Next project: a grid picking robot. The customers are web shops with small warehouses: ordinary shelving, a grid of rails on top, and too few people to walk the aisles. The robot drives on that grid in both directions and carries two order totes. It picks single items (boxes, bottles, bags, often packed tight) out of stock totes that lie just under the rails in the next row. It also sets its own totes down through that row and fetches new ones, at least 5 m below the rails. We'd build about 100 a year. How and where things get made is your call.

These are fixed. Totes are Euro size, 600 x 400 and 250 high, with up to 30 kg of goods each. They lie with the long side across the row, centres 520 mm apart. Rows are 755 mm apart, and two robots must be able to pass in neighbouring rows. Wheels run on flat strips 25 mm wide, 715 mm apart (centre to centre) for driving along a row and 975 mm for driving across. Our chargers are 48 V, and the robot may draw 1.5 kW continuously.

Targets: at most 1.15 m long, 1.55 m high above the rails, and 200 kg with two empty totes. It should travel at 1.8 m/s or more, fully loaded. It should pick items up to 2 kg, as far as 900 mm out from the robot's centre line and 250 mm below the rail tops, at 100 picks an hour. The hall is dry but dusty, and the grid is fenced off. It must never drop a tote when the power goes, and a technician must be able to lock it dead before reaching in.

**Design reasoning**

**What the grid and the totes ask**

The row spacing of 755 mm caps the width, and the totes, which stand 25 mm off the centre line, must travel 730 mm sideways into the next row. I budget 155 kg with empty totes, but adding up the pieces gives about 176 kg, so I size with 176 + 60 = 236 kg. Three cases decide most of the design: braking with full totes, a laden tote hanging over the next row, and a tote that snags on its way up.

**Where two totes go**

Lowering totes through the chassis would be simplest. Their gripper frames are 420 x 640 mm, though, so two openings leave 160 mm of a 1000 mm body, and a 280 x 250 mm battery has no place. So the chassis stays closed, with the battery and three of the five servo drives under a deck at 175 mm. The totes hang above it, 520 mm apart, and move out over the next row. Between the two gripper frames 100 mm remain, enough for a mast 69 mm wide.

**Moving a tote out by 730 mm**

A single-stage slide needs the stroke plus some overlap, about 930 mm, which is more than the body's width. Two-stage steel ball slides 540 mm long over-extend by 730 mm, and a pair is rated for 120 kg. One belt is clamped to the frame and to the trolley and driven from the middle stage, so the trolley moves twice as far as that stage.

The hardest case is holding a full tote while the robot brakes crosswise with its other tote empty, at 2.6 m/s². The trolley's 45 kg make 117 N, which counts twice at the motor's pulley, and the stage's own 6 kg add 16 N: 250 N in all. The geared motor gives that continuously, and 400 N at its peak.

**Lowering it 6 m**

Rope on a 50 mm drum needs 38 turns side by side, four times over, plus a separate cable for the gripper. Spring steel bands, 15 x 0.08 mm, wind on themselves in one 17 mm groove and carry the gripper's 24 V as well. The reels are therefore turned from phenolic laminate, which insulates.

- Tote, goods and gripper weigh about 36 kg, or 356 N. The front bands hang nearer the tote's middle and take 56% of it: 99 N each, or 83 MPa.
- Bending round 50 mm adds 205,000 x 0.08 / 50 = 328 MPa. Together that makes 411 MPa, where hardened spring strip breaks above 1,200. How many hoists the bands last in bending has still to be worked out and tested.
- At a 30 mm coil radius the load asks 10.7 N·m. The 750 W servo gives 14.

A pull of 650 N would act 0.40 m outside the front wheels and make 260 N·m. Counting only the budgeted 155 kg, about 130 kg of robot stays behind them and holds roughly 460 N·m, less about 50 for the extended trolley. If the tote snags at its outer end, the pull moves out to the front bands, 0.65 m from the wheels, and would make 425 N·m. That leaves no margin, so the drive limits the pull to 450 N at every coil radius: 450 x 0.65 = 293 N·m, while a full tote asks 356 N. That limit is still to be tested, also with a snag at full hoisting speed. Only one telescope goes out at a time, at a standstill.

Hooks reach 11.5 mm under the rim of a centred tote. Their shaft lies over their tips, so the tote's weight shuts them, and a self-locking worm drive moves them.

**Driving both ways**

Each direction has its own four 110 mm wheels, with one 400 W servo a side and a belt to the second wheel. Two drives at 15 N·m peak give 2 x 15 / 0.055 = 545 N, or 2.3 m/s² fully laden and 2.6 with one tote empty.

To change direction, the cross wheels move 30 mm on two steel beams. Separate lifting screws would have to stay in step and hold the load. One shaft with a 15 mm crank at each end keeps both beams together and stops at dead centre, where the load asks no torque. Halfway it asks 2315 N x 0.015 m = 35 N·m, and the servo gives 45. The 15 mm shaft twists about 2°, so the far end lags by half a millimetre there and by nothing at the ends. Two 6202 bearings 35 mm apart carry each overhung crank. The outer one sees about 2.0 kN against 3.75 kN static.

**An arm that folds inside its row**

Tightly packed goods leave no room for fingers, so the arm lifts by suction. With 2 kg at 600 mm the arm's weight makes about 27 N·m at the shoulder. A shoulder with a level axis would hold that all day, against the 7.8 N·m rating of a size 14 strain wave reducer. With upright axes the reducer's own bearing takes it (its tilting moment rating must be checked against the 27 N·m before we order), and the motor only accelerates: about 1.4 kg·m² reaches 180°/s in 0.6 s at rated torque. Shoulder and elbow use the same unit. The wrist needs only a small servo and a 3:1 belt.

The carriage runs 1108 mm up a rail. Arm, carriage and item weigh about 9 kg, or 90 N, and the belt drive gives 300 N. The mast leans inward by 8°. At the bottom the shoulder stands 451 mm from the centre line, out over the next row; parked, it is at 298 mm. On an upright mast with the same working position, the parked shoulder would stick out 137 mm beyond the body.

To fill an order tote, the telescope brings it partly out from under the roof.

**Making 100 a year**

- Chassis plates are 10 mm 6061, laser cut, with bearing seats milled afterwards.
- Skins are 2 mm 5052, flat or bent to a 2 mm inside radius.
- The upper frame is sawn slotted profile, 20 x 40 with a 20 x 20 middle bar at each end, joined by screws into its cores, so no welding fixture is needed.
- The mast beam is an extrusion. About 130 m a year of one section justify its die.
- Wheel beams, axles and cranks are C45. The beams' cam slots are hardened, because a roller runs in them.
- Arm cores and hubs are milled or turned from 6061.
- Arm covers are printed in ASA. The link shells' inner floors slope, so that they need no support.
- Tyres are moulded onto their hubs.

Motors, reducers, slides, rails, belts, bearings, drives and battery are bought.

**Power and leads across moving joints**

Two travel servos and the 24 V converter take 2 x 400 + 300 = 1100 W. A hoist would add 750 W and break the limit, so the robot never hoists while it travels.

The trolley's leads run round a roller on the middle stage. The hoist's phases are single 6 mm cores there, bent on a 57 mm radius. The arm's leads climb in a chain inside the mast's casing and pass through hollow joints. The elbow turns 370°, too far to twist a hose, so its leads end in a rotary joint.

**Assembly and service**

Spine, mast beam, lift shaft and bulkheads come first, then side plates and wheel beams with their wheels. The upper frame follows, then the floor from below with its electrics already on it. Then come the mast drive, the telescopes with their hoists, the covers, the grippers and the arm.

The outer decks lift out for access to battery, drives and belts. The mast's servo comes out through a notch in the front plate. The forearm covers come off sideways with the arm in place.

**Check against the brief**

- Passing in 755 mm rows: to be tested. With the arm parked the robot is 744 mm wide over the screw heads, which leaves 11 mm between two robots. No rollers guide it sideways, so steering by the speeds of its two drives must keep within that.
- Length and height: met, 1004 mm and 1395 mm, or 1410 mm when it stands raised on its cross wheels.
- Mass of 200 kg: met on the estimate of 176 kg; to be weighed.
- Rails and tote positions: met at rest, but the gripper passes only 5 mm beside the strip for the cross wheels. Whether it clears the strip while it swings on its bands is to be tested.
- Speed: met, 2.0 m/s (2100°/s on a 55 mm radius).
- 30 kg a tote: met by hoist (10.7 of 14 N·m), slides (45 of 120 kg) and reach drive (250 of 400 N, as braking is brief). The bands' life is open.
- 5 m drop: met, the tote's foot reaches 5.8 m below the rails.
- Pick distance: met in front of the mast, with 1.01 m at rail level and 1.05 m at the lowest point, and in line with a stock tote's middle, with 0.95 m or more. At the tote's outer wall it falls to about 0.82 m, so for the far corners the robot must shift along the row.
- Pick depth: met, 279 mm.
- 2 kg items: met. A 25 mm cup would pull 491 mm² x 80 kPa = 39 N, and with a margin for leaks and jolts I'd allow it 0.7 kg. So the arm carries a 50 mm cup: with four times the area it holds 2.8 kg.
- Bags: to be tested. Creased film leaks, and how much of that the pump's 30 l/min can make up must be worked out.
- Narrow goods, such as bottles: missed. The 50 mm cup can't seal on a face smaller than itself, and how the arm changes to a 25 mm cup has to be worked out.
- 100 picks an hour: to be tested. Arm and mast motion take about 7 s of the 36 s.
- Dusty hall: to be tested. The guide blocks have wipers, but the floor has open vent slots and the reach belts run uncovered. The slots need filter mats and the belts covers, which aren't in the model yet.
- 48 V and 1.5 kW continuous: met, 1.1 kW rated, or about 1.3 kW at 85% efficiency. Short peaks reach 60 A.
- No dropped tote: not shown yet for totes of full length. The hooks are self-locking, and spring brakes close on hoist and reach when the power goes. But the hoist's brake must hold 10.7 / 8 = 1.3 N·m at the motor, and more to catch a tote on its way down. Its torque has to be specified before release. Missed for a short tote, which could slip off its hooks as long as nothing centres it.
- Locking it dead: met, a lockable two-pole isolator cuts both battery outlets. The charging contacts have their own lead to the battery, so a robot that breaks down on a charger would stay live. With the robots we therefore deliver one more such isolator for each charger. It goes into the charger's 48 V lead before a robot charges there, and the technician locks both.

Two more points stay open. Crossbars and bands cover part of an order tote, so a 25 mm cup would reach an estimated 65% of its opening, and the 50 mm cup reaches less. Whether an order tote can be filled through that is still to be settled; if it can't, the crossbars must change. On a tote only 594 mm long, pushed to one end, a hook holds just 4.5 mm of rim. A full tote could slip off that, so the end guides need sprung pads that centre it and leave each hook 8.5 mm. They must hold a full tote when the robot brakes crosswise: 32 kg x 2.6 m/s² = 83 N. With the guides' slope of 20°, though, pads that stiff at both ends ask 2 x 83 N x tan 20° = 60 N to push back, and the gripper weighs only about 39 N. So pads that give way while it sinks, and hold once the hooks are shut, have to be worked out and tested.

The model below has neither these pads nor a changer for the small cup yet. I hold back its release for both: without the pads a short tote could fall, and without the changer the robot misses narrow goods.

design.py (build123d, millimetres) builds the pieces and their assembly, and ends with product, the parts list, where each made piece names the folder of its shop programs. Its other words: bodies: what moves as one, the first standing still; joins: how the copies of a body hold; joints: a tree, each at 0 in the pose drawn; stops: copies that meet at the end of a range; loops: pins that close a linkage; couples: gears, screws, belts and cables; rolls: how it runs on the floor; cables: drawn only; order: each copy with the way it comes from, and how far; show: about six seconds of the product at work; along: threaded on before the wire is fixed; edge: stands at a table's edge; yearly: how many are made in a year; spec: the ratings, loads, sizes and flows of such a product; drives: what moves each axis; tools: tool points with their payload. Part 1 of 7:

FILE: design.py
"""Grid picking robot: a two-way rail vehicle with two telescoping tote hoists and a suction arm on a leaning mast."""
import contextlib
import math

from build123d import *


# ---------------------------------------------------------------- body
END, SIDE, TOP = 500, 370, 695  # half the length, half the width, the height
SKIN, SKIN_BEND = 2, 2  # painted panels and their inside radius
HEM, DECK_TOP, WAIST = 30, 175, 196  # lower edge of the skirts, top of the long skirts, foot of the end walls
SEAM = 0.5  # between neighbouring panels
WALL_RETURN, CORNER_LEG = 16, 23  # the end wall's flanges; the corner cover's leg on the end face
SKIRT_FLANGE = 25  # under the long skirts
MAST_NOTCH, NOTCH_FOOT = 42, 100
LONG_ARCH, END_ARCH, END_ARCH_Z = 64, 69, 68
LONG_LINER_SCREWS = [(-72, -7), (-46, 53), (46, 53), (72, -7), (95, -7)]  # from the arch's centre, outward and up
END_LINER_SCREWS = [(-75, -20), (-53, 53), (53, 53), (75, -20)]
LONG_LINER, END_LINER, LINER_FOOT = 25, 20, 36
WALL_TOP_SCREW, WALL_MID_SCREW_Z, WALL_LOW_SCREW = 122, 368, 246
SKIRT_SCREW_Z, END_SKIRT_R = (48, 140), 5
REAR_WALL_TOP, REAR_WALL_SCREW_Z = 610, (235, 400, 560)

# ---------------------------------------------------------------- slotted profile, series 20 with 6 mm slots
CELL, CELL_R, CORE_HOLE = 20, 2, 4.2
SLOT_OPEN, SLOT_LIP, SLOT_ROOM, SLOT_SHOULDER, SLOT_DEEP, PROFILE_WEB = 6.2, 1.6, 11, 3.4, 6, 1.6
INSIDE = END - SKIN - CELL  # inner face of the end frames
POST_Y = SIDE - SKIN - CELL
BAR_END = POST_Y - CELL
MID_BAR_Z, BEAM_Y, BEAM_Z = 590, 165, TOP - CELL
CENTRE_POST_Y, CENTRE_POST_FOOT = 118, 60
GUSSET, GUSSET_WIDE, GUSSET_WALL, GUSSET_HOLE = 26, 18, 3, 17

# ---------------------------------------------------------------- white housings
HOUSING_Y = BEAM_Y + CELL / 2 + SKIN
HOUSING_FRONT_Z, HOUSING_REAR_Z, HOUSING_NOTCH_X, HOUSING_NOTCH_Z = 580, 590, 436, 651
HOUSING_SCREWS, HOUSING_INNER_SCREW = (82, 270, 460), 130
HOUSING_X, CENTRE_COVER_END, CENTRE_COVER_SCREWS = (-30, 45), 112, (-15, 82)  # the housings end beside the mast and lift straight off; a cover of its own behind the mast carries the buttons
SHELF_HALF, SHELF, SHELF_SCREW, SHELF_SLOT = 150, 4, 130, (200, 36)
PANEL_HOLE = 22.3
STOP_AT, STOP_DEEP, KEY_AT, BUTTON_Z, ANTENNA_AT = (85, -14), 25, 85, 622, (247, -125)  # the stop button stands on the roof beside the mast

# ---------------------------------------------------------------- chassis
PLATE, DECK, FLOOR_T, KEEL = 10, 3, 6, 23
DECK_SEAT = DECK_TOP - DECK
SPINE_X, BULKHEAD_X, FLOOR_HALF = -5, 438, 338  # the spine's right face, the bulkheads' inner faces
SIDE_SCREW_Z, POST_SCREW_Z = (34, 72, 155), (76, 160)
SERVO_NOTCH_X, SERVO_NOTCH_Z = (-160, 52), 88  # the mast's servo is drawn out of the spine sideways, and comes forward through the front plate
DECK_SEAMS, DECK_END, GROMMET_AT, GROMMET_D = (-80, 50), INSIDE - SKIN - SEAM, (22, 70), 40  # the outer decks lift out, for battery, drives and belts
DECK_SCREW_X, DECK_SCREW_Y, FLOOR_SCREW_X, FLOOR_SCREW_Y = (175, 300), (110, 260), (110, 300), (-200, 40, 200)
SENSOR_AT, SENSOR_TAB, SENSOR_HOLE = (66, -280), (80, -255), 8.5  # one under each tote's edge; the centre deck's tab for the right one
READERS, READER_HEAD, READER_TILT = [(90, -250, 0), (-105, 248, 90)], 14, 60  # x, y, turn: they look at the codes on the sides of the front rail and of the rail between the two cells
READERS_AT, CONTACTS_AT, POWER_BOARD_AT = [r[:2] for r in READERS], (-100, 180), (120, -90)
ISOLATOR_AT, ISOLATOR_BODY, ISOLATOR_DEEP, ISOLATOR_KNOB, ISOLATOR_SCREW, ISOLATOR_WINDOW = (70, 122), 50, 38, 32, 19, 50  # behind a window in the rear skirt

# ---------------------------------------------------------------- wheel unit, measured inward from the wheel's outer face
WHEEL_D, WHEEL_W, HUB_D, TYRE_WALL = 110, 25, 74, 6
AXLE_Z, LONG_BASE, CROSS_BASE = WHEEL_D / 2, 375, 247.5
HUB_WEB, HUB_RECESS, HUB_PCD, SPIGOT = 9, 56, 36, 12
AXLE_FLANGE, AXLE_FLANGE_END, AXLE_COLLAR, AXLE_D, SHAFT_D = 46, 15, 26, 20, 15
SEAT_D, SEAT_FLANGE, SEAT_FLANGE_T, SEAT_START, SEAT_END = 50, 72, 8, 17, 51
WALL_AT, PULLEY_AT, GEARBOX_AT = 27, 55, 88
SIDE_PLATE_Y = SIDE - WALL_AT  # outer face
BEARINGS = {6004: (20, 42, 12, 27), 6002: (15, 32, 9, 20.4), 6202: (15, 35, 11, 21.4), 6800: (10, 19, 5, 12.9), 6804: (20, 32, 7, 23.8)}  # bore, outside, width, inner ring
KEY_W, KEY_DEEP, KEY_HUB, KEY_L, CRANK_KEY_L, CRANK_POCKET = 5, 3, 2.3, 20, 10, 18  # DIN 6885
SHORT_KEY_L, SMALL_KEY_W, SMALL_KEY_DEEP, SMALL_KEY_HUB = 14, 3, 1.8, 1.4  # DIN 6885; the small one for a 10 mm shaft
CLIP_T, CLIP_GROOVE_D, CLIP_GROOVE_W = 1.2, 19, 1.3  # DIN 471
GEARBOX, GEARBOX_PCD, GEARBOX_SLEEVE, MOTOR_REACH = 60, 62, 25, 190  # size 60 servo gear motors
BOLT_SQUARE = GEARBOX_PCD / 2 * math.sqrt(0.5)
PULLEY_D, PULLEY_FLANGE, PULLEY_FEED, BELT_BACK = 37.05, 42, 24 * 5, 1.7  # HTD 5M, 24 teeth, mm of belt a turn
PULLEY_HUB, PULLEY_L, TRAVEL_BELT_W = 8, 28, 15
BELT_AT = PULLEY_AT + (PULLEY_L + PULLEY_HUB) / 2
TENSION_AT, TENSION_D, TENSION_HUB, TENSION_TRAVEL, TENSION_SLOT = 157.5, 40, 14, 22, 7  # a roller on the belt's back, set in a slot
TENSION_UP = PULLEY_D / 2 + BELT_BACK + TENSION_D / 2
TENSION_SLOT_Z = AXLE_Z + TENSION_UP - TENSION_TRAVEL / 2
PINION_D, PINION_FLANGE, SMALL_BELT_BACK, SMALL_BELT_W = 18.34, 23, 1.2, 9  # HTD 3M, 20 teeth

# ---------------------------------------------------------------- wheel lift
LIFT_Z, THROW, CRANK_D, CRANK_T, ROLLER_D, ROLLER_W = 130, 15, 50, 13, 19, 11
GUIDE_Y, GUIDE_Z, GUIDE_L, GUIDE_W, GUIDE_H, GUIDE_PITCH, GUIDE_HOLES = 150, 97.5, 145, 15, 16, 40, (25, 20)  # miniature rail 15
GUIDE_SPREAD, GUIDE_GROOVE = 70, (GUIDE_W + 0.05, 1)  # two blocks a rail, one above the other, take the pitching moment as a couple; the rail lies in a groove
WHEEL_BEAM_X, WHEEL_BEAM_TOP = BULKHEAD_X + PLATE - GUIDE_GROOVE[1] + GUIDE_H, LIFT_Z + 22
LIFT_HOUSING_D, LIFT_HOUSING_L, LIFT_SEAT, CRANK_BOSS = 72, 36, 45, (19, 1)  # two ball bearings at each end take the overhung crank's load as a couple
LIFT_SERVO_X = BULKHEAD_X - LIFT_HOUSING_L
CRANK_X = BULKHEAD_X + PLATE + CRANK_BOSS[1]
CAM_SLOT_W = ROLLER_D + 0.2  # its flanks are hardened
CAM_SLOT_L = CAM_SLOT_W + 2 * THROW + 2

# ---------------------------------------------------------------- mast; in its own frame y runs back from the beam's face and z up the beam
LEAN, MAST_Y, MAST_Z, MAST_TOP, MAST_CAP = 8, -345, 100, 1395, 15
MAST_W, MAST_DEEP, MAST_WALL, MAST_FRONT_WALL, MAST_REAR_WALL, MAST_FOOT = 25, 80, 6, 10, 12, -5
RAIL_X = SPINE_X + MAST_W / 2
RAIL_W, RAIL_H, RAIL_FIRST, RAIL_PITCH, RAIL_HOLES, RAIL_SINK = 20, 17.5, 50, 60, 21, 8.5  # profile rail 20
BLOCK_H, BLOCK_W, BLOCK_L, BLOCK_ALONG, BLOCK_ACROSS = 30, 44, 77.5, 36, 32
RAIL_LAST = RAIL_FIRST + (RAIL_HOLES - 1) * RAIL_PITCH
RAIL_STOP_L, RAIL_STOP_H = 14.5, 7
CARRIAGE_LOW, RISE = 197, 1000  # the arm's sizes are given where it picks from a grid cell; it stands parked, so much higher up the mast
CARRIAGE_AT = CARRIAGE_LOW + RISE
MAST_RANGE = [RAIL_FIRST + (RAIL_STOP_L + BLOCK_L) / 2 - CARRIAGE_AT, RAIL_LAST - (RAIL_STOP_L + BLOCK_L) / 2 - CARRIAGE_AT]
LEFT_COVER_X, RIGHT_COVER_X, CASING_DEEP, STRIP_SEAM = -25, 40, 220, 510  # the covers' inner faces
BACK_POST, BACK_WALL, STRIP_T, SPLICE_T = 40, 4, 5, 3
LANE_X, MAST_BELT_W, MAST_PULLEY_DEEP, MAST_PULLEYS = 30, 9, 30, (30, 1255)
IDLER_HUB, IDLER_ECCENTRIC = 20, 2.5  # turning the hub tensions the mast's belt
FOOT_BOLTS, SUNK_FOOT_BOLT = [(73, 10), (73, 66)], (14, 66)  # at the beam's thick walls
SPLICE_SCREWS, SPLICE_BOLTS = [(68, 524), (7, 524), (8, 514)], [(75, 531), (62, 516)]
STRIP_SCREWS, PANEL_SCREWS, BACK_SCREWS = (779, 1030, 1282), (630, 760, 1020), (760, 1020)
STRIP_SCREW_DEEP, PANEL_SCREW_DEEP, BACK_SCREW_DEEP = 74, 104, CASING_DEEP - BACK_POST / 2
CAP_SCREW_DEEP, TAB_SCREW = (8, PANEL_SCREW_DEEP, BACK_SCREW_DEEP), (62, 1292)
LOWER_STRIP_BOLTS, RIGHT_COVER_BOLTS = (250, 370), (150, 330, 560, 779, 1030, 1230)
CASING_FOOT = TOP + SKIN + 1
EDGE_STRIP_T, EDGE_STRIP_DEEP, EDGE_STRIP_Z, EDGE_SCREW_DEEP, EDGE_SCREWS = 3, (2, 18), (520, 1290), 7, range(555, 1290, 70)  # it stiffens the right cover's free edge
TIE_T, TIE_Z = 3, (495, 530)

# ---------------------------------------------------------------- carriage and arm
CARRIAGE_X, CARRIAGE_FRONT, CARRIAGE_Z = (-28, 41), -372, (260, 350)
CHEEK, CHEEK_SCREW_Y, CHEEK_SCREW_Z, CHEEK_ROW = 4, -361, (270, 300), (-27, -14, 14, 27)
CHAIN_X, CHAIN_DEEP, CHAIN_R, CHAIN_FIXED, CHAIN_END = -13, 15, 50, 680, 38
CHAIN_BACK, CHAIN_ANCHOR = CHAIN_DEEP + 2 * CHAIN_R, (3, 30)
MAST_CLAMP_L, PRESSURE_PLATE, MAST_CLAMP_SCREW, TOOTH_GAP = 40, 3, (35.5, 8), (3.2, 2.2)
LANE_CLEAR, REAR_JAW, JAW_FRONT, JAW_SCREW_Z = 2, 11, -2.5, 13
HOSE_DEEP, HOSE_SLOT_X, BRACKET_LEG, BRACKET_FOOT = CHAIN_DEEP + 14, -19, 4.5, 26  # the hose comes forward between the chain bracket's leg and the guide block
MAST_RUN = MAST_PULLEY_DEEP - PULLEY_D / 2  # the toothed side of the belt's front run
SHOULDER_Y, UPPER_ARM, FOREARM = -437, 360, 240
UPPER_ARM_WAY, ELBOW_BEND, SHOULDER_SWING, ELBOW_SWING = 4, -184, 110, 185
PICKING = {"shoulder": -123, "elbow": 121}  # the arm swung out over the next cell
SHOULDER_SEAT, ELBOW_SEAT = 285, 214  # the reducers' flanges
CAP_R, CAP_Z, RING_R, RING_Z, RING_GAP, CAP_SKIRT_Z, TAIL_Z, TAIL_END = 50, 364, 56, (300, 330), (28, 140), 311, 338, -316
SHELL, LINK_R, UPPER_ROOT_R, EDGE_R = 2.5, 44, 42, 5
UPPER_Z, BARREL_FOOT, FORE_Z, BELLY = (237, 297), 213, (146, 210), 5
ROOT_SEAM, PRINT_GAP = 58, 0.3  # the upper arm's shell ends clear of the shoulder cap, and lifts off
NUB_D, NUB_H, NUB_WAY, NUB_Z = 5, 3, 57, 199
POD_X, POD_FLOOR_X, POD_W, POD_FLOOR_W, POD_DEEP, POD_RIM = (12, 152), (18, 130), 70, 48, 30, 2
COLLAR_D, COLLAR_FOOT, STEM_D, CONE_FOOT, TAPER_Z, TIP_D, TIP_Z = 70, 119, 36, 60, -30, 26, -102
TIP_SEAM, PRINT_SEAM = TIP_Z + 22, (0.8, 0.4)  # grooves, wide and deep
POD_RIB_X, POD_RIB, POD_HOLE, POD_VENT, POD_VENT_PITCH, POD_VENTS = 70, (3, 1.2), 4, (1.6, 7), 4, (9, 5)  # the vents stand in two groups, either side of the rib
FITTING_AT, FITTING_D, FITTING_LEGS, FITTING_LUG = (-8, -357, 242), 12, ((-7, 4, 10), (2, -20, -7)), (10, -8, -2)  # the hose's elbow under the carriage; its two mouths and its screw lie so far from its corner
TOOL_PCD, TOOL_SCREW_Z, TOOL_TUBE, TOOL_BORE = 46, 113, 16, 8
PLUNGER_L, PLUNGER_ROD, PLUNGER_TRAVEL = 23, 23, 10
PLUNGER_KEY, PLUNGER_KEY_PLAY = (3, 6, 8), 0.03  # wide, out to that radius, long: the rod's key runs in a groove of the barrel, so that the cup turns with the wrist
CUP_D, CUP_HEX, CUP_L = 50, 5, 26  # it holds 2.8 kg at full speed; a cup of 25 mm would hold 0.7 kg
# strain wave unit 14 with a 50 x 8 frameless motor, measured up from the flange's seat, but WAVE_OUT down from it
WAVE_FLANGE, WAVE_FLANGE_T, WAVE_PCD, WAVE_BODY, WAVE_DEEP = 74, 7, 64, 54, 26
WAVE_OUT, WAVE_OUT_D, WAVE_OUT_PCD, WAVE_IN, WAVE_IN_D, WAVE_IN_PCD, WAVE_SHAFT, WAVE_BORE, WAVE_RATIO = 19, 45, 34, 32.5, 27, 20.5, 18, 14, 80
STATOR_D, STATOR_BORE, STATOR_AT, STACK, WINDING, ROTOR_BORE, ROTOR_L = 50, 35, 35.5, 8, 4, 26, 12
ROTOR_HUB_TOP, BARREL_H, READER_T, PILOT, CORE_WEB, LINER_D, LINER_BORE = 46.5, 52, 2, 0.6, 6, 13, 12
LINER_TAIL, BUSH_MOUTH, LEAD_NOTCH_R, LEAD_NOTCH, LEAD_NOTCH_DEEP = 3, LINER_BORE - 0.5, 23.5, (18, 8), 7.5
STATOR_SEAT, LINER_SEAT, OUTPUT_SEAT = STATOR_D + 0.05, LINER_D + 0.05, WAVE_OUT_D + 0.03  # two glue gaps and a pilot
# the elbow turns more than a whole turn, so nothing is twisted there: its liner stands still with the upper arm, and ends in a rotary joint in the forearm
SPIDER_HUB, SPIDER_T, SPIDER_ARM, LINER_WAY, LINER_NOTCH = 19, 3, 7, LINER_D + 2, (3, 4)
ELBOW_LINER = (-WAVE_OUT - CORE_WEB - 6, BARREL_H + READER_T + SPIDER_T)
UNION_D, UNION_Z, UNION_ROTOR, UNION_LUG, UNION_LUG_T, UNION_OUTLETS = 44, (151.5, 185.5), 17, (27.5, 40), 3, (12, 160)
CORE_R, CORE_W, ROOT_R, CHANNEL_W, FORE_CORE_R, FORE_CHANNEL_R, FORE_WEB = 39, 56, 34, 40, 33, 26, 4
UPPER_CORE_Z = (UPPER_Z[0] + BELLY, SHOULDER_SEAT - WAVE_OUT)
FORE_CORE_Z = (FORE_Z[0] + BELLY, 178)
ROOT_BOSSES = [(48, -13), (48, 13)]
UPPER_BOSSES, UPPER_BELLY_SCREWS = [(x, y) for x in (70, 270) for y in (-13, 13)], [(x, y) for x in (50, 300) for y in (-24, 24)]
FORE_BOSSES, FORE_BELLY_SCREWS = [(44, 18), (178, 22)], [(x, y) for x in (4, 198) for y in (-29.5, 29.5)]
POD_SCREWS, CAMERA_X, WRIST_BOARD_X, HOSE_WINDOW_X, HOSE_WINDOW = (27, 124), 76, 86, 129, 14
WRIST_MOTOR_X, WRIST_MOTOR_D, WRIST_MOTOR_L, WRIST_MOTOR_PCD, WRIST_PULLEY_D = FOREARM - 80, 44, 23, 32, 56.54
WRIST_BELT_Z, WRIST_SLOT, SPINDLE_FLAT, FLAT_DEEP = FORE_CORE_Z[1] + 7, (6.5, 3.5), (9, 8), 0.8  # the motor slides to tension its belt
SPINDLE_FLANGE, SPINDLE_FOOT, SPINDLE_TOP, SPINDLE_SEAT = 58, 137, 191, BEARINGS[6804][1] - 0.02  # N7
SPINDLE_NUT, SPINDLE_NUT_H, SPINDLE_PITCH, SPINDLE_RELIEF, SPINDLE_FLAT_Z = 30, 4, 1, (18.5, 1.5), 182  # M20 x 1
UPRIGHT_T, UPRIGHT_SCREWS, UPRIGHT_SCREW_Z, WEB_FOOT, DOWEL_Z = 12, (-20, 0, 20), 343, 298, 305
CAP_SCREWS, TOOL_TOP, TOOL_CLOCK = [(-10, 80), (32, 80)], 165, 70

# ---------------------------------------------------------------- tote bays; x counts from the bay's middle
BAY_X, TOTE_Y = 260, -25
HANGER_X, HANGER_T, HANGER_BEND, HANGER_FLANGE = 202, 4, 5, 36
SLIDE_X, SLIDE_Y, SLIDE_Z, STROKE = (168, 179, 187, 198), (-180, 360), 530, 365
SLIDE_WEB, SLIDE_CHANNEL, SLIDE_H = 4, 36, 44
TRAY_T, TRAY_Y, TRAY_Z = 8, (231, 257), 507  # the trolley is open over the tote: two side bars, a narrow tray over the gripper's rear crossbar, and the hoist behind the tote
TRAY_END_X, TRAY_END_Y, TRAY_NOTCH = 150, (215, 273), (38, 246)  # its ends widen under the side bars; the notch, so wide and to that y, clears the latch actuator
TRAY_FLOOR = TRAY_Z + TRAY_T
SIDE_BAR_T, SIDE_BAR_FRONT, SIDE_BAR_NOSE, SIDE_BAR_HEEL, SIDE_BAR_BOLTS = 10, -300, 535, (298, 335), (224, 264)
SIDE_BAR_X = SLIDE_X[0] - SIDE_BAR_T / 2
REACH_BELT_X, REACH_BELT_W, REACH_Z, IDLER_Y, REACH_MOTOR_Y = 165, 15, 565, -237, 323
REACH_PULLEY_D, REACH_FLANGE, REACH_FEED = 24.32, 29, 16 * 5  # HTD 5M, 16 teeth, mm of belt a turn
UPPER_RUN, LOWER_RUN = (REACH_Z + s * (REACH_PULLEY_D / 2 + BELT_BACK) for s in (1, -1))  # the belt's back
REACH_MOTOR_X, REACH_MOTOR_D, REACH_MOTOR_L, REACH_MOTOR_PCD, REACH_PLATE = 149, 38, 128, 46, 6
REACH_MOTOR_FLANGE, REACH_PILOT, REACH_SHAFT_D, REACH_SHAFT_L = (40, 6), 30, 10, 31  # size 40 planetary gear motor
FORK_HALF, FORK_NOSE, FORK_BRIDGE, FORK_WALL, FORK_SCREWS, FORK_BOLTS = 21, -33, 19, 26, (-26, 25), (6, 26)  # from the motor's axis and face: the pinion runs between the gearbox and a bearing
FORK_SEAT = BEARINGS[6800][1] - 0.01  # K7
TIE_BAR_LEG, TIE_BAR_Z, TIE_BAR_STEP = (171, 186), (514, 545, 568, 584), (127, 143)  # it bridges the hoist
CLAMP_L, CLAMP_W, CLAMP_CAP, CLAMP_HOLES, FIXED_CLAMP_Y, TROLLEY_CLAMP_Y = 36, 26, 5.5, 19, -200, 256
CLAMP_FOOT, TROLLEY_CLAMP_T, FIXED_CLAMP_DECK, HANGER_SCREW_X = 24, 3, 584, 186
SIDE_BAR_TOP = LOWER_RUN - TROLLEY_CLAMP_T
IDLER_HUB_D, IDLER_FLANGE, IDLER_SLOT, IDLER_NOSE, IDLER_HEAD, IDLER_HEEL, IDLER_ARM_SCREWS = 12, (22, 4), (12.6, 6.6), 18, 12, 3, (-168, -146, -124)
TUG_T, TUG_H, TUG_GAP, TUG_LIP = 4, 18, 4, (6, 14)  # a jack screw in the tug sets the belt's tension and holds it by form
LOOP_Y, LOOP_CABLE, HOIST_LEAD = (-135, 243), 6, 12  # the trolley's five cores and cables run taut side by side, from box to box round a roller on the middle stage
LOOP_LANES = [(-11.4, LOOP_CABLE), (-5.2, LOOP_CABLE), (1, LOOP_CABLE), (7.2, LOOP_CABLE), (12.5, 4)]  # x and diameter: three phases of 4 mm2, brake and encoder, gripper
BOX_X, BOX_DEEP, BOX_H, BOX_SCREWS, BOX_GLANDS = (-18, 40), 24, 22, (-8, 30), (25, 36)
FUSE_AT, FUSE_HOLDER, FUSE_SCREW = (-55, -62), (14, 40, 16), 12
LOOP_Z = (TRAY_FLOOR + BOX_H / 2, TOP - 2 * CELL - SHELF - BOX_H / 2)
LOOP_ROLLER_Y, LOOP_ROLLER_Z, LOOP_R, LOOP_ROLLER_W, LOOP_HUB = 297, sum(LOOP_Z) / 2, (LOOP_Z[1] - LOOP_Z[0]) / 2, 34, 17
ROLLER_ARM_X, ROLLER_ARM_SCREWS, LOOP_NOTCH, LOOP_NOTCH_Z, ROLLER_WINDOW = 22, (551, 563), (-19, 45), 503, 30
HANGER_SCREWS, SIDE_BAR_SCREWS = (-155, -55, 55, 155), (-165, -55, 55, 165, 285)
BAND_W, BAND_T, BAND_Y = 15, 0.08, (-257, 325)  # the bands hang so far ahead of and behind the tote's middle
CORE_D = SHEAVE_D = 625 * BAND_T  # the bands are bent one way only, and never more tightly
HOIST_Z, COIL_R, REEL_D, SHEAVE_Z, SHEAVE_RIM = 510, 30, 63, 515, 54
HOIST_Y, SHEAVE_Y = TOTE_Y + BAND_Y[1] + COIL_R, TOTE_Y + BAND_Y[0] + SHEAVE_D / 2
HOIST_FOOT = GEARBOX / 2  # gearbox, slip ring and pillow blocks stand on the hoist plate, so far behind the shaft; the motor hangs down behind the tote
HOIST_PLATE_T, HOIST_PLATE_HALF, HOIST_PLATE_Z, HOIST_PLATE_BOLTS, HOIST_PLATE_NOTCH, REEL_WINDOW = 6, 169, (475, 542), (482, 510, 535), (20, 519), 29
SKID_X, SKID_T, SKID_FRONT, SKID_Z, SKID_TIP, SKID_SCREWS, SKID_LEG = 87, 8, 296, (250, 300, 412, 476), (326, 336), (425, 465), 24  # two skids lead the rising gripper past the motor
PILLOW_T, PILLOW_W, PILLOW_HEAD, PILLOW_SCREW, HOIST_SERVO_X = 12, 64, 23, 19, -51
CROSS_BAND_X, DROP_BAND_X, GROOVE_W, FLANGE_T, SLIP_RING_X = 146, 111, BAND_W + 2, 2, 44
REEL_HALF, PILLOW_X = GROOVE_W / 2 + FLANGE_T, (CROSS_BAND_X + DROP_BAND_X - PILLOW_T) / 2  # each pillow block stands between two reels
REEL_END, SHEAVE_START = CROSS_BAND_X + REEL_HALF, CROSS_BAND_X - REEL_HALF
REEL_BOSS, REEL_RECESS, REEL_KEY, TERMINAL_R, TERMINAL_D, TERMINAL_L = (20, 1), (44, 4.5), -2, 17, 8, 11  # each live band has a reel of its own, of insulating laminate
HOIST_SHAFT_END, REEL_KEYWAY = REEL_END - REEL_RECESS[1], (2 * KEY_HUB + KEY_W, KEY_W)
REEL_KEYS = [s * x for s in (1, -1) for x in (DROP_BAND_X - REEL_KEY, CROSS_BAND_X + REEL_KEY)]
HOIST_DROP, BAND_TAB, BAND_TAB_HOLE, COIL_T = 6000, (10, 3.6), 4.2, 0.6
KEEPER_D, KEEPER_L, KEEPER_GAP, REEL_KEEPER, SHEAVE_KEEPER = 8, 20, 0.5, 47, 155  # sleeves at these angles, just clear of the flanges, keep a slack band in its groove
GRIP_X, GRIP_END, GRIP_SIDE, FASCIA = 210, 320, 6, 3
GRIP_Z, FASCIA_TOP, GUIDE_FOOT, REAR_TOP = (479, 543), 531, 443, 505
FASCIA_GROOVE_Z, FASCIA_GROOVE = 513, (2, 0.8)
TAB_Y, TAB_PROUD, TAB_BEVEL = (232, 240, 262, 268), 2, (7, 31)  # the tabs stand proud of their plate's inner face and centre the tote to 2 mm
CORNER_X, CORNER_DEEP, FINGER_W, CORNER_FOOT = 150, 40, 22, 483
GUIDE_BEVEL = (5, 12)  # on the front guides, which rise past the side bars' noses
LATCH_Y, LATCH_Z, LATCH_D, LATCH_SEAT = 289, 493, 10, 20  # the shaft lies over the hooks' tips, so that the tote's weight shuts them
HOOK_W, HOOK_OPEN, HOOK_TIP, HOOK_SHANK, HOOK_HOLE, HOOK_HOLE_Z = 20, 19, -0.5, (14.2, 21), 6, 463
HOOK_X, ACTUATOR_X, ACTUATOR_SCREW_X, LATCH_FLAT = CORNER_X - HOOK_W / 2 - 0.3, 60, 44, (12, 8)
CROSSBAR, ANCHOR_T, ANCHOR_H, ANCHOR_LEAD, CROSSBAR_SCREW_X = 16, 8, 12, 7, 184
CROSSBAR_Y, CROSSBAR_TOP, REAR_ANCHOR_Z = GRIP_END - FASCIA - CORNER_DEEP - CROSSBAR / 2, CORNER_FOOT + CROSSBAR, GRIP_Z[0] + ANCHOR_H / 2
ANCHOR_BUSH = (3, 2.1)  # its hole and its bore
DOCK_PIN_X, DOCK_PIN, DOCK_HOLE, DOCK_PIN_L, DOCK_CONE = 122, 16, 16.5, 49, (4, 15)  # the pins centre the gripper before any blunt edge reaches the trolley
DOCK_SENSOR_X, DOCK_GAP, LANDING_Y, LANDING_SCREW = -80, 2, 150, (8, 488)
FASCIA_SCREWS, REAR_FASCIA_SCREWS, STRIP_SCREW = [(196, 488), (196, 522), (175, 522)], [(196, 488), (180, 498), (160, 489)], (120, 488)
CORNER_SCREW_Y, CORNER_SCREW_Z, REAR_CORNER_SCREW_Z = 296, (489, 505, 521), (489, 499)
TOTE_HALF, TOTE_Z, TOTE_RIBS, TOTE_RIB, TOTE_INSET = (200, 300), (231, 480), (246, 260, 412, 452), 3, 13  # Euro tote 600 x 400
TOTE_PLAY = CORNER_FOOT - TOTE_Z[1]  # the gripper sinks so far when the tote lands, and only then can its hooks open

# ---------------------------------------------------------------- boards and units
BOARD_T, BOARD_LIFT = 1.6, 5
JOINT_BOARD_D, JOINT_BOARD_BORE = 72, 18
POWER_BOARD, POWER_BOARD_HOLES = (150, 90), (140, 80)
GRIPPER_BOARD, GRIPPER_BOARD_HOLES = (104, 28), 96
UNIT_FOOT = 4
UNITS = {  # length, width, height, and the pitch of the holes in the feet, which are screwed down from above
    "Battery": (280, 250, 120, 260, 230), "Servo drive": (150, 100, 35, 136, 86), "Vision computer": (160, 110, 36, 146, 96),
    "Controller": (120, 90, 45, 108, 0), "Radio": (100, 70, 30, 88, 0), "Converter": (110, 70, 35, 98, 0),
    "Contactor": (60, 60, 70, 48, 0), "Vacuum pump": (170, 100, 85, 120, 88), "Code reader": (70, 50, 45, 58, 0)}
FLOOR_UNITS = [("Battery", 196, 160, 0), ("Servo drive", -257, 85, 0), ("Servo drive", -100, 85, 0), ("Servo drive", -100, -110, 180), ("Controller", -260, -105, 180),
               ("Vacuum pump", -230, -232, 0), ("Converter", 280, -160, -90), ("Contactor", 270, -70, 180)]  # x, y, turn
SHELF_UNITS = [[("Servo drive", -60, 95, 0), ("Radio", -85, -75, 180)], [("Servo drive", -60, 95, 0), ("Vision computer", 28, -95, 180)]]
GRIPPER_BOARD_AT = (-72, 514)
SOCKETS = {"Battery": 4, "Servo drive": 5, "Vision computer": 3, "Controller": 14, "Radio": 3, "Converter": 2, "Contactor": 3}
POWER_OUTLETS, POWER_INLETS = [(-50 + 20 * k, 36) for k in range(6)], [(52, -28), (-52, -28)]  # terminals; plus and minus
JOINT_PLUGS = {"in": (-29, 0), "out": (0, 27.5), "motor": (28, -4), "encoder": (0, -27)}
BUS_MOUTH, BUS_PLUG_BACK, BUS_PLUG_Z, LOW_PLUG = 6, 13, 4, 10  # the bus plugs lie flat: the header's mouth and the plug's back lie so far from its middle; the others stand 10 high when mated
BUS_PLUG_PEGS = (1.7, 3.67, 2.5)  # Molex Nano-Fit 105314: the pegs' holes, and how far they lie ahead of and beside the header's middle
MOTOR_PLUG_PEGS, MOTOR_PLUG_BACK, MOTOR_PLUG_Z, PLUG_PITCH = 2.54, 12, 2.5, 2.5  # Molex Nano-Fit 105313, 6.5 A on leads of AWG 20, lies flat too; its pegs stand so far ahead of its middle
GRIPPER_PLUGS = {"bands": (-39, 0), "rear": (32, 7.5), "front": (32, -7.5)}
HOIST_BORE, LEAD_HOLE_X, LEAD_HOLE_D = 7, 90, 5

# ---------------------------------------------------------------- metric screws; all that go into metal without a lock nut are set with medium thread locker
PITCH = {3: 0.5, 4: 0.7, 5: 0.8, 6: 1, 8: 1.25, 10: 1.5, 12: 1.75}
CLEARANCE = {2.9: 3.4, 3: 3.4, 4: 4.5, 5: 5.5, 6: 6.6}
CAP_HEAD = {3: (5.5, 2.5), 4: (7, 3), 5: (8.5, 4), 6: (10, 5)}  # ISO 4762: head, socket
BUTTON_HEAD = {3: (5.7, 1.65, 2), 4: (7.6, 2.2, 2.5), 5: (9.5, 2.75, 3), 6: (10.5, 3.3, 4)}  # ISO 7380: head, height, socket
NUTS = {"Nut M4": ("ISO4032 M4", 4, 7, 3.2, 0), "Lock nut M3": ("ISO10511 M3", 3, 5.5, 2.4, 1.6), "Lock nut M5": ("ISO7040 M5", 5, 8, 4.7, 1.5),
        "Sensor nut": ("ISO4035 M8x1", 8, 13, 4, 0)}  # thread, across flats, height, collar
SUNK_HEAD = 2.24  # ISO 10642, times the thread
WASHER = (5.3, 10, 1)  # ISO 7089 M5
STANDARDS = {"Cap": "ISO4762", "Button": "ISO7380", "Black": "ISO7380", "Countersunk": "ISO10642", "Set": "ISO4026", "Tapping": "TAPPING"}

X, Y, Z = Vector(1, 0, 0), Vector(0, 1, 0), Vector(0, 0, 1)
BOTH = (1, -1)
CUT = Mode.SUBTRACT


# ================================================================ sketch and feature shorthand
def at_x(x):
    """Sketch plane with coordinates (y, z); it extrudes toward +x."""
    return Plane.YZ.offset(x)


def at_y(y):
    """Sketch plane with coordinates (x, z); it extrudes toward -y."""
    return Plane.XZ.offset(-y)


def at_z(z):
    return Plane.XY.offset(z)


def polar(pcd, count, start=0):
    return [(pcd / 2 * math.cos(math.radians(start + k * 360 / count)), pcd / 2 * math.sin(math.radians(start + k * 360 / count))) for k in range(count)]


def square(a, b):
    return [(i * a, j * b) for i in BOTH for j in BOTH]


def span(a0, a1, b0, b1, r=0, mode=Mode.ADD):
    """A rectangle between limits, with corners of radius r."""
    with Locations(((a0 + a1) / 2, (b0 + b1) / 2)):
        if r:
            RectangleRounded(abs(a1 - a0), abs(b1 - b0), r, mode=mode)
        else:
            Rectangle(abs(a1 - a0), abs(b1 - b0), mode=mode)


def discs(d, *centres, mode=Mode.ADD):
    with Locations(*(centres or [(0, 0)])):
        Circle(d / 2, mode=mode)


def outline(*corners, mode=Mode.ADD):
    """A polygon; a third number rounds that corner."""
    face = Face(Wire.make_polygon([c[:2] for c in corners]))
    for a, b, r in (c for c in corners if len(c) > 2):
        face = face.fillet_2d(r, [face.vertices().sort_by_distance((a, b, 0))[0]])
    add(face, mode=mode)


def tangent(r0, length, r1, mode=Mode.ADD):
    """Two circles, at the origin and at x = length, with the tangents between them."""
    c = (r0 - r1) / length
    s = math.sqrt(1 - c * c)
    a, b = Vector(r0 * c, r0 * s), Vector(length + r1 * c, r1 * s)
    d, e = Vector(b.X, -b.Y), Vector(a.X, -a.Y)
    add(Face(Wire([Edge.make_line(a, b), Edge.make_three_point_arc(b, (length + r1, 0), d), Edge.make_line(d, e), Edge.make_three_point_arc(e, (-r0, 0), a)])), mode=mode)


def arch(a, b, r, foot, mode=Mode.ADD):
    """A round head about (a, b) on straight legs."""
    add(Face(Wire([Edge.make_three_point_arc((a + r, b), (a, b + r), (a - r, b)), *Wire.make_polygon([(a - r, b), (a - r, foot), (a + r, foot), (a + r, b)], close=False).edges()])), mode=mode)


def folded(path, t, r):
    """The section of a sheet of thickness t whose outer face follows path, turning left by right angles of inside radius r."""
    points = [Vector(p) for p in path]
    left = [(b - a).normalized().rotate(Axis.Z, 90) * t for a, b in zip(points, points[1:])]
    inner = [points[0] + left[0], *(p + m + n for p, m, n in zip(points[1:], left, left[1:])), points[-1] + left[-1]]
    edge = lambda line, radius: [(p.X, p.Y, radius) if 0 < k < len(line) - 1 else (p.X, p.Y) for k, p in enumerate(line)]
    outline(*edge(points, r + t), *edge(inner[::-1], r))


def block(x0, x1, y0, y1, z0, z1, mode=Mode.ADD):
    with Locations(((x0 + x1) / 2, (y0 + y1) / 2, (z0 + z1) / 2)):
        Box(abs(x1 - x0), abs(y1 - y0), abs(z1 - z0), mode=mode)


def rod(d, z0, z1, *centres, mode=Mode.ADD):
    with Locations(*((x, y, (z0 + z1) / 2) for x, y in centres or [(0, 0)])):
        Cylinder(d / 2, abs(z1 - z0), mode=mode)


def pin(d, start, run, mode=Mode.ADD):
    """A cylinder from start along the vector run."""
    add(Solid.make_cylinder(d / 2, run.length, Plane(start, z_dir=run)), mode=mode)


def lathe_section(corners):
    """The half section through corners (diameter, z); a third number chamfers that corner."""
    points, line = [Vector(c[0] / 2, 0, c[1]) for c in corners], []
    for k, (p, c) in enumerate(zip(points, corners)):
        line += [p + (q - p).normalized() * c[2] for q in (points[k - 1], points[(k + 1) % len(points)])] if len(c) > 2 else [p]
    return Face(Wire.make_polygon(line))


def turned(*corners, at=(0, 0, 0), mode=Mode.ADD):
    add(Pos(at) * Solid.revolve(lathe_section(corners), 360, Axis.Z), mode=mode)


def hexagon(across_flats, z0, z1, mode=Mode.ADD):
    add(Solid.extrude(Face(Wire.make_polygon([(x, y, z0) for x, y in polar(across_flats / math.cos(math.pi / 6), 6)])), Z * (z1 - z0)), mode=mode)


def hub_keyway(z0, z1):
    """DIN 6885 keyway of a 15 mm bore, toward +x."""
    block(0, SHAFT_D / 2 + KEY_HUB, -KEY_W / 2, KEY_W / 2, z0, z1, CUT)


def slots(size, *centres, turn=0):
    with Locations(*centres):
        SlotOverall(*size, rotation=turn, mode=CUT)


def shaft_flats(d, size, *middles):
    """Flats for set screws, toward +x."""
    with BuildSketch(at_x(d / 2 - FLAT_DEEP)) as flats:
        with Locations(*((0, z) for z in middles)):
            SlotOverall(*size, rotation=90)
    extrude(flats.sketch, FLAT_DEEP + 1, dir=X, mode=CUT)


def shaft_keyways(*middles, length=KEY_L):
    """DIN 6885 pockets of a 15 mm shaft, toward +x."""
    floor = SHAFT_D / 2 - KEY_DEEP
    with BuildSketch(at_x(floor)) as pockets:
        with Locations(*((0, z) for z in middles)):
            SlotOverall(length, KEY_W, rotation=90)
    extrude(pockets.sketch, KEY_DEEP + 1, dir=X, mode=CUT)


def mast_y(z, deep=0):
    """y of the plane that lies so deep behind the mast's face, at height z."""
    return MAST_Y + deep / math.cos(math.radians(LEAN)) + (z - MAST_Z) * math.tan(math.radians(LEAN))


def up_mast(z, deep=0):
    """How far up the mast the height z lies, so deep behind its face."""
    return (z - MAST_Z + deep * math.sin(math.radians(LEAN))) / math.cos(math.radians(LEAN))


def socket_at(piece, k):
    """x and z of a cased unit's k-th socket; more than six stand in two rows."""
    (long, _, high), count = UNITS[piece][:3], SOCKETS[piece]
    rows = 1 + (count > 6)
    columns = count // rows
    return (k // rows - (columns - 1) / 2) * long / (columns + 1), high / 2 + (rows - 1) * (16 * (k % 2) - 8)


def facing(origin, z, x=None):
    """The place whose own z (and x) point along the given ways."""
    return Location(Plane(origin, x_dir=x or (X if abs(z.X) < 0.9 else Y), z_dir=z))


# ================================================================ hole series: each screw gives its holes to the pieces that it joins
PLACES, BODIES, ORDER, JOINS, JOINTS, COUPLES, DRIVES, STOPS, LOOPS = {}, {}, [], [], [], [], [], [], []
HOLES, BLANKS, DRILLED, FASTENERS, SLOT_NUTS = {}, {}, {}, {}, {}


def piece_of(copy):
    return copy.rsplit("-", 1)[0]


def place_of(copy):
    return PLACES[piece_of(copy)][int(copy.rsplit("-", 1)[1]) - 1]


def numbers(v):
    return [round(c, 4) + 0.0 for c in v]


def carry(place, point, way):
    at = (place * Pos(point)).position
    return at, (place * Pos(point + way)).position - at


def note_hole(copy, point, way, **hole):
    at, along = carry(place_of(copy).inverse(), point, way)
    key = (tuple(round(c, 2) + 0.0 for c in (*at, *along)), hole["d"])
    HOLES.setdefault(piece_of(copy), {}).setdefault(key, dict(hole, at=at, along=along))


def holes(builder, piece):
    """Cuts the piece's clearance holes, counterbores, countersinks and tapped holes (at the major diameter, with the tap drill running on)."""
    blank, tools = builder.part, []
    BLANKS[piece], DRILLED[piece] = blank, []
    for hole in HOLES.get(piece, {}).values():
        hole, d, depth = dict(hole), hole["d"], hole["depth"]
        shape = [(0, 0), (d, 0), (d, depth), (0, depth)]
        if "countersink" in hole:
            shape[1:2] = [(hole["countersink"], 0), (d, (hole["countersink"] - d) / 2)]
        if hole.get("blind") and "bought" not in PIECES[piece]:
            pitch = hole.get("pitch", 0)
            core, thread, drilled = d - pitch, round(depth + 1.5 * pitch + 0.5, 1), round(depth + 3.5 * pitch + 1, 1)
            walls = [(p - hole["at"]).dot(hole["along"]) for p, _ in blank.find_intersection_points(Axis(hole["at"], hole["along"]))]
            wall = min((w for w in walls if w > 0.5), default=math.inf)
            if wall < drilled + 0.3 * core + 1:
                hole.update(depth=wall, blind=False)
                shape = [(0, 0), (d, 0), (d, wall + 0.5), (0, wall + 0.5)]
            else:
                hole.update(depth=drilled, thread=thread)
                shape = [(0, 0), (d, 0), *([(d, thread), (core, thread)] if pitch else []), (core, drilled), (0, drilled + 0.3 * core)]
            shape[:2] = [(0, -hole.get("lead", 0)), (d, -hole.get("lead", 0))]
        tools.append(facing(hole["at"], hole["along"]) * Solid.revolve(lathe_section(shape), 360, Axis.Z))
        DRILLED[piece].append(hole)
    if tools:
        add(tools, mode=CUT)


class Frame:
    """The coordinates of a sub-assembly, and the body that it moves with. "come" is the way and the distance that a piece comes from."""
    steps = [ORDER]

    def __init__(self, at=Location(), body="chassis"):
        self.at, self.body = at, body

    def moved(self, at=Location(), body=None):
        return Frame(self.at * at, body or self.body)

    def point(self, *p):
        return (self.at * Pos(*p)).position

    def way(self, v):
        return self.point(v) - self.at.position

    def place(self, piece, at=Location()):
        PLACES.setdefault(piece, []).append(self.at * at)
        copy = f"{piece}-{len(PLACES[piece])}"
        BODIES.setdefault(self.body, []).append(copy)
        return copy

    def fit(self, come, *copies, **more):
        step = {"put": list(copies), **more}
        if isinstance(come, list):
            step["path"] = [numbers(self.way(move)) for move in come]
        elif come:
            step.update({"from": numbers(self.way(come).normalized()), "travel": round(come.length, 1)})
        Frame.steps[-1].append(step)
        return copies

    def put(self, piece, come=None, at=Location(), **more):
        return self.fit(come, self.place(piece, at), **more)[0]

    @contextlib.contextmanager
    def aside(self, name, come):
        """What is put inside this block is built on the bench and comes as one."""
        Frame.steps.append([])
        yield
        steps = Frame.steps.pop()
        name = f"{name} {1 + sum(s.get('group', '').startswith(name) for s in ORDER)}"
        ORDER.append({"group": name, "steps": steps})
        self.fit(come, "@" + name)

    def profile(self, piece, come, at):
        """A slotted profile; its nuts are slid in from the end before it is fitted."""
        with self.aside("profile", come):
            copy = self.put(piece, at=at)
            SLOT_NUTS[copy] = Frame.steps[-1]
        return copy

    def screws(self, name, spots, way, grip, through, into, sunk=0, slot=False, clear=4, sideways=None, **more):
        """Screws whose heads bear at spots and whose shanks point along way; they clamp grip, and lie sunk so deep in the first piece. into is a copy, or a nut, which may come sideways."""
        kind, size = name.split()[0], name.split()[-1]
        d, length = (float(v) for v in size.lstrip("M").split("x"))
        FASTENERS[name] = {"bought": f"{STANDARDS[kind]} {size}", "finish": "blackened steel" if kind == "Black" else "stainless steel"}
        along, copies = self.way(way), []
        for spot in spots:
            at = self.point(spot)
            copies.append(self.place(name, facing(spot, -way)))
            if sunk:
                head = CAP_HEAD[round(d)][0] + (0.5 if through[0] in SLOT_NUTS else 1)
                note_hole(through[0], at - along * sunk, along, d=head, depth=sunk, flat=True)
            for k, copy in enumerate(through):
                note_hole(copy, at, along, d=CLEARANCE[d], depth=grip, **({"countersink": round(SUNK_HEAD * d, 2)} if kind == "Countersunk" and not k else {}))
            if slot:
                groove = carry(place_of(into), Vector(), Z)[1]
                nut = Frame(body=self.body).place(f"Slot nut M{d:g}", facing(at + along * (grip + SLOT_LIP), -along, groove))
                if len(SLOT_NUTS[into]) == 1:
                    SLOT_NUTS[into].append({"put": [], "from": numbers(groove), "travel": 2 * END})
                SLOT_NUTS[into][1]["put"].append(nut)
            elif into in NUTS:
                continue
            elif kind == "Tapping":
                note_hole(into, at + along * grip, along, d=round(0.8 * d, 1), depth=length - grip, blind=True)
            else:
                self.thread(into, Vector(spot) + way * grip, way, d, length - grip, lead=3 * (kind == "Set"))
        self.fit(-way * (length + sunk + clear), *copies, **more)
        if into in NUTS:
            off = way * (length - grip + clear)
            self.fit([off, sideways] if sideways else off, *(self.place(into, facing(Vector(spot) + way * grip, way)) for spot in spots))
        return copies

    def thread(self, copy, spot, way, d, depth, lead=0):
        note_hole(copy, self.point(spot), self.way(way), d=d, depth=depth + ("bought" in PIECES[piece_of(copy)]), pitch=PITCH[d], blind=True, lead=lead)

    def drill(self, copy, spot, way, d, depth, **more):
        note_hole(copy, self.point(spot), self.way(way), d=d, depth=depth, **more)

    def set_screw(self, name, tip, way, hub, wall):
        """A set screw that bears at tip, through a hub's wall."""
        d, length = (float(v) for v in name.split()[-1][1:].split("x"))
        FASTENERS[name] = {"bought": f"ISO4026 {name.split()[-1]}", "finish": "blackened steel"}
        note_hole(hub, self.point(Vector(tip) - way * wall), self.way(way), d=d, depth=wall + 1, pitch=PITCH[d])
        return self.put(name, -way * (wall + 2), facing(Vector(tip) - way * length, -way))

    def bearing(self, size, come, at, turning):
        """A ball bearing whose inner ring belongs to the body turning."""
        return self.fit(come, self.place(f"Bearing {size} outer ring", at), self.moved(body=turning).place(f"Bearing {size} inner ring", at))

    def joint(self, name, kind, moves, at, axis, **more):
        JOINTS.append({"name": name, "type": kind, "on": self.body, "moves": moves, "at": numbers(self.point(at)), "axis": numbers(self.way(axis)), **more})


# ================================================================ standard parts
def make_cap_screw(d, length):
    head, socket = CAP_HEAD[d]
    with BuildPart() as screw:
        turned((0, -length), (d, -length), (d, 0), (head, 0), (head, d, d / 10), (0, d))
        hexagon(socket, d / 2, d, CUT)
    return screw.part


def make_button_screw(d, length):
    head, high, socket = BUTTON_HEAD[d]
    with BuildPart() as screw:
        with BuildSketch(Plane.XZ):
            with BuildLine():
                Polyline((0.7 * socket, high), (0, high), (0, -length), (d / 2, -length), (d / 2, 0), (head / 2, 0), (head / 2, d / 10))
                RadiusArc((head / 2, d / 10), (0.7 * socket, high), -d)
            make_face()
        revolve(axis=Axis.Z)
        hexagon(socket, 0.4 * high, high, CUT)
    return screw.part


def make_countersunk_screw(d, length):
    with BuildPart() as screw:
        turned((0, -length), (d, -length), (d, (1 - SUNK_HEAD) * d / 2), (SUNK_HEAD * d, 0), (0, 0))
        hexagon(BUTTON_HEAD[d][2], -0.4 * d, 0, CUT)
    return screw.part


def make_set_screw(d, length):
    with BuildPart() as screw:
        turned((0, -length), (d, -length, d / 6), (d, 0), (0, 0))
        hexagon(d / 2, -0.4 * d, 0, CUT)
    return screw.part


def make_tapping_screw(d, length):
    with BuildPart() as screw:
        turned((0, -length), (d, -length, 0.8), (d, 0), (5.5, 0), (5.5, 2.4, 0.8), (0, 2.4))
        block(-1.5, 1.5, -0.35, 0.35, 1, 2.4, CUT)
        block(-0.35, 0.35, -1.5, 1.5, 1, 2.4, CUT)
    return screw.part


def make_nut(name):
    _, d, across_flats, high, collar = NUTS[name]
    with BuildPart() as nut:
        hexagon(across_flats, 0, high)
        rod(across_flats - 0.5, 0, high + collar)
        rod(d, 0, high + collar, mode=CUT)
    return nut.part


def make_washer():
    bore, outside, t = WASHER
    with BuildPart() as washer:
        turned((bore, 0), (outside, 0), (outside, t), (bore, t))
    return washer.part


def make_dowel():
    with BuildPart() as dowel:
        turned((0, 0), (5, 0, 0.5), (5, 16, 0.5), (0, 16))
    return dowel.part

def make_slot_nut(d):
    with BuildPart() as nut:
        with BuildSketch(at_x(-3.5)):
            outline((-2.9, 1.3), (-2.9, 0), (-5, 0), (-5, -2.1), (-4, -3.1), (4, -3.1), (5, -2.1), (5, 0), (2.9, 0), (2.9, 1.3))
        extrude(amount=10)
        rod(d, -4, 2, mode=CUT)
        floor = SLOT_LIP - SLOT_DEEP
        turned((0, floor), (2.5, floor, 0.7), (2.5, -3), (0, -3), at=(4.7, 0, 0))  # the sprung ball that holds it where it is put
    return nut.part


def make_spindle_nut():
    with BuildPart() as nut:
        turned((AXLE_D, 0), (SPINDLE_NUT, 0, 0.5), (SPINDLE_NUT, SPINDLE_NUT_H, 0.5), (AXLE_D, SPINDLE_NUT_H))
        rod(2.5, 1, SPINDLE_NUT_H, *polar((AXLE_D + SPINDLE_NUT) / 2, 4), mode=CUT)  # for a face spanner
    return nut.part


def shaft_ring(length):
    with BuildPart() as spacer:
        turned((SHAFT_D + 0.1, 0), (20, 0), (20, length), (SHAFT_D + 0.1, length))
    return spacer.part


def make_sheave_spacer():
    return shaft_ring(SLIDE_X[0] - SIDE_BAR_T - REEL_END)


def make_sheave_shim():
    return shaft_ring(REEL_END - SHEAVE_START - 2 * BEARINGS[6002][2])


def make_spacer(d, length):
    with BuildPart() as spacer:
        turned((d + 0.3, 0), (2 * d, 0), (2 * d, length), (d + 0.3, length))
    return spacer.part


def make_inner_ring(size):
    bore, _, wide, ring = BEARINGS[size]
    with BuildPart() as part:
        turned((bore, 0, 0.3), (ring, 0), (ring, wide), (bore, wide, 0.3))
    return part.part


def make_outer_ring(size):
    _, outside, wide, ring = BEARINGS[size]
    lip = (outside + ring) / 2 + 1
    with BuildPart() as part:
        turned((ring + 0.06, 0.4), (lip, 0.4), (lip, 0), (outside, 0, 0.3), (outside, wide, 0.3), (lip, wide), (lip, wide - 0.4), (ring + 0.06, wide - 0.4))
    return part.part


def make_bearing_spacer():
    bore, _, wide, ring = BEARINGS[6804]
    length = FORE_CORE_Z[1] - FORE_CORE_Z[0] - 2 * wide
    with BuildPart() as spacer:
        turned((bore + 0.1, 0), (ring - 0.3, 0), (ring - 0.3, length), (bore + 0.1, length))
    return spacer.part


def make_circlip():
    with BuildPart() as clip:
        with BuildSketch():
            discs(CLIP_GROOVE_D + 4.4, (0.4, 0))
            discs(5, (-11.5, 3.4), (-11.5, -3.4))
            discs(CLIP_GROOVE_D, mode=CUT)
            discs(2, (-11.7, 3.4), (-11.7, -3.4), mode=CUT)
            span(-15, 0, -1.2, 1.2, mode=CUT)
        extrude(amount=CLIP_T)
    return clip.part


def parallel_key(floor, wide, length):
    with BuildPart() as key:
        with BuildSketch(at_x(floor)):
            SlotOverall(length, wide, rotation=90)
        extrude(amount=wide)
    return key.part


def make_key():
    return parallel_key(SHAFT_D / 2 - KEY_DEEP, KEY_W, KEY_L)


def make_reel_key():
    return parallel_key(SHAFT_D / 2 - KEY_DEEP, KEY_W, SHORT_KEY_L)


def make_pinion_key():
    return parallel_key(REACH_SHAFT_D / 2 - SMALL_KEY_DEEP, SMALL_KEY_W, SHORT_KEY_L)


def make_crank_key():
    floor = SHAFT_D / 2 - KEY_DEEP
    with BuildPart() as key:
        block(floor, floor + KEY_W, -KEY_W / 2, KEY_W / 2, -CRANK_KEY_L / 2, CRANK_KEY_L / 2)
    return key.part


def make_gusset():
    with BuildPart() as bracket:
        with BuildSketch(at_y(GUSSET_WIDE / 2)):
            outline((0, 0), (GUSSET, 0), (GUSSET, GUSSET_WALL), (GUSSET_WALL, GUSSET), (0, GUSSET))
        extrude(amount=GUSSET_WIDE)
        block(GUSSET_WALL, GUSSET, 2.5 - GUSSET_WIDE / 2, GUSSET_WIDE / 2 - 2.5, GUSSET_WALL, GUSSET, CUT)
        holes(bracket, "Gusset")
    return bracket.part


def belt(r0, centres, r1, back, wide):
    with BuildPart() as band:
        with BuildSketch():
            tangent(r0 + back, centres, r1 + back)
            tangent(r0, centres, r1, CUT)
        extrude(amount=wide / 2, both=True)
    return band.part


def make_long_belt():
    return belt(PULLEY_D / 2, 2 * LONG_BASE, PULLEY_D / 2, BELT_BACK, TRAVEL_BELT_W)


def make_cross_belt():
    return belt(PULLEY_D / 2, 2 * CROSS_BASE, PULLEY_D / 2, BELT_BACK, TRAVEL_BELT_W)


def make_mast_belt():
    return belt(PULLEY_D / 2, MAST_PULLEYS[1] - MAST_PULLEYS[0], PULLEY_D / 2, BELT_BACK, MAST_BELT_W)


def make_reach_belt():
    return belt(REACH_PULLEY_D / 2, REACH_MOTOR_Y - IDLER_Y, REACH_PULLEY_D / 2, BELT_BACK, REACH_BELT_W)


def make_wrist_belt():
    return belt(PINION_D / 2, FOREARM - WRIST_MOTOR_X, WRIST_PULLEY_D / 2, SMALL_BELT_BACK, SMALL_BELT_W)


def flanged(d, flange, face, bore):
    """A pulley's face, centred on z = 0, between flanges of 1 mm."""
    h = face / 2
    turned((bore, -h - 1), (flange, -h - 1), (flange, -h), (d, -h), (d, h), (flange, h), (flange, h + 1), (bore, h + 1))


def make_travel_pulley():
    half = (PULLEY_L - PULLEY_HUB) / 2
    with BuildPart() as pulley:
        flanged(PULLEY_D, PULLEY_FLANGE, 2 * half - 2, SHAFT_D)
        turned((SHAFT_D, -half), (27, -half), (27, -half - PULLEY_HUB, 0.5), (SHAFT_D, -half - PULLEY_HUB))
        hub_keyway(-PULLEY_L, PULLEY_L)
        holes(pulley, "Travel pulley")
    return pulley.part


def make_mast_pulley():
    with BuildPart() as pulley:
        flanged(PULLEY_D, PULLEY_FLANGE, MAST_BELT_W + 1, SHAFT_D)
        turned((SHAFT_D, 6), (27, 6), (27, 6 + PULLEY_HUB, 0.5), (SHAFT_D, 6 + PULLEY_HUB))
        hub_keyway(-PULLEY_L, PULLEY_L)
        holes(pulley, "Mast pulley")
    return pulley.part


def make_mast_idler():
    with BuildPart() as pulley:
        flanged(PULLEY_D, PULLEY_FLANGE, MAST_BELT_W + 1, IDLER_HUB + 0.06)
    return pulley.part


def make_mast_idler_hub():
    with BuildPart() as hub:
        rod(IDLER_HUB, SPINE_X + MAST_W - LANE_X, 5.5)
        holes(hub, "Mast idler hub")
    return hub.part


def make_tension_roller():
    half = TRAVEL_BELT_W / 2 + 1
    with BuildPart() as roller:
        turned((TENSION_HUB + 0.06, BELT_AT - half), (TENSION_D, BELT_AT - half, 0.5), (TENSION_D, BELT_AT + half, 0.5), (TENSION_HUB + 0.06, BELT_AT + half))
    return roller.part


def make_tension_stud():
    with BuildPart() as stud:
        rod(TENSION_HUB, WALL_AT + PLATE, BELT_AT + TRAVEL_BELT_W / 2 + 1)
        holes(stud, "Tension stud")
    return stud.part


def make_clamp_cap():
    with BuildPart() as cap:
        with BuildSketch():
            span(-CLAMP_W / 2, CLAMP_W / 2, -CLAMP_L / 2, CLAMP_L / 2, 2)
        extrude(amount=CLAMP_CAP)
        holes(cap, "Clamp cap")
    return cap.part


def make_pinion():
    with BuildPart() as pulley:
        flanged(PINION_D, PINION_FLANGE, SMALL_BELT_W + 1, 6)
        turned((6, -6), (14, -6), (14, -10.6), (6, -10.6))
        holes(pulley, "Pinion")
    return pulley.part


def make_reach_pinion():
    with BuildPart() as pulley:
        flanged(REACH_PULLEY_D, REACH_FLANGE, REACH_BELT_W + 1, REACH_SHAFT_D)
        block(0, REACH_SHAFT_D / 2 + SMALL_KEY_HUB, -SMALL_KEY_W / 2, SMALL_KEY_W / 2, -REACH_BELT_W, REACH_BELT_W, CUT)
        holes(pulley, "Reach pinion")
    return pulley.part


def make_reach_idler():
    with BuildPart() as pulley:
        flanged(REACH_PULLEY_D, REACH_FLANGE, REACH_BELT_W + 1, IDLER_HUB_D + 0.06)
    return pulley.part
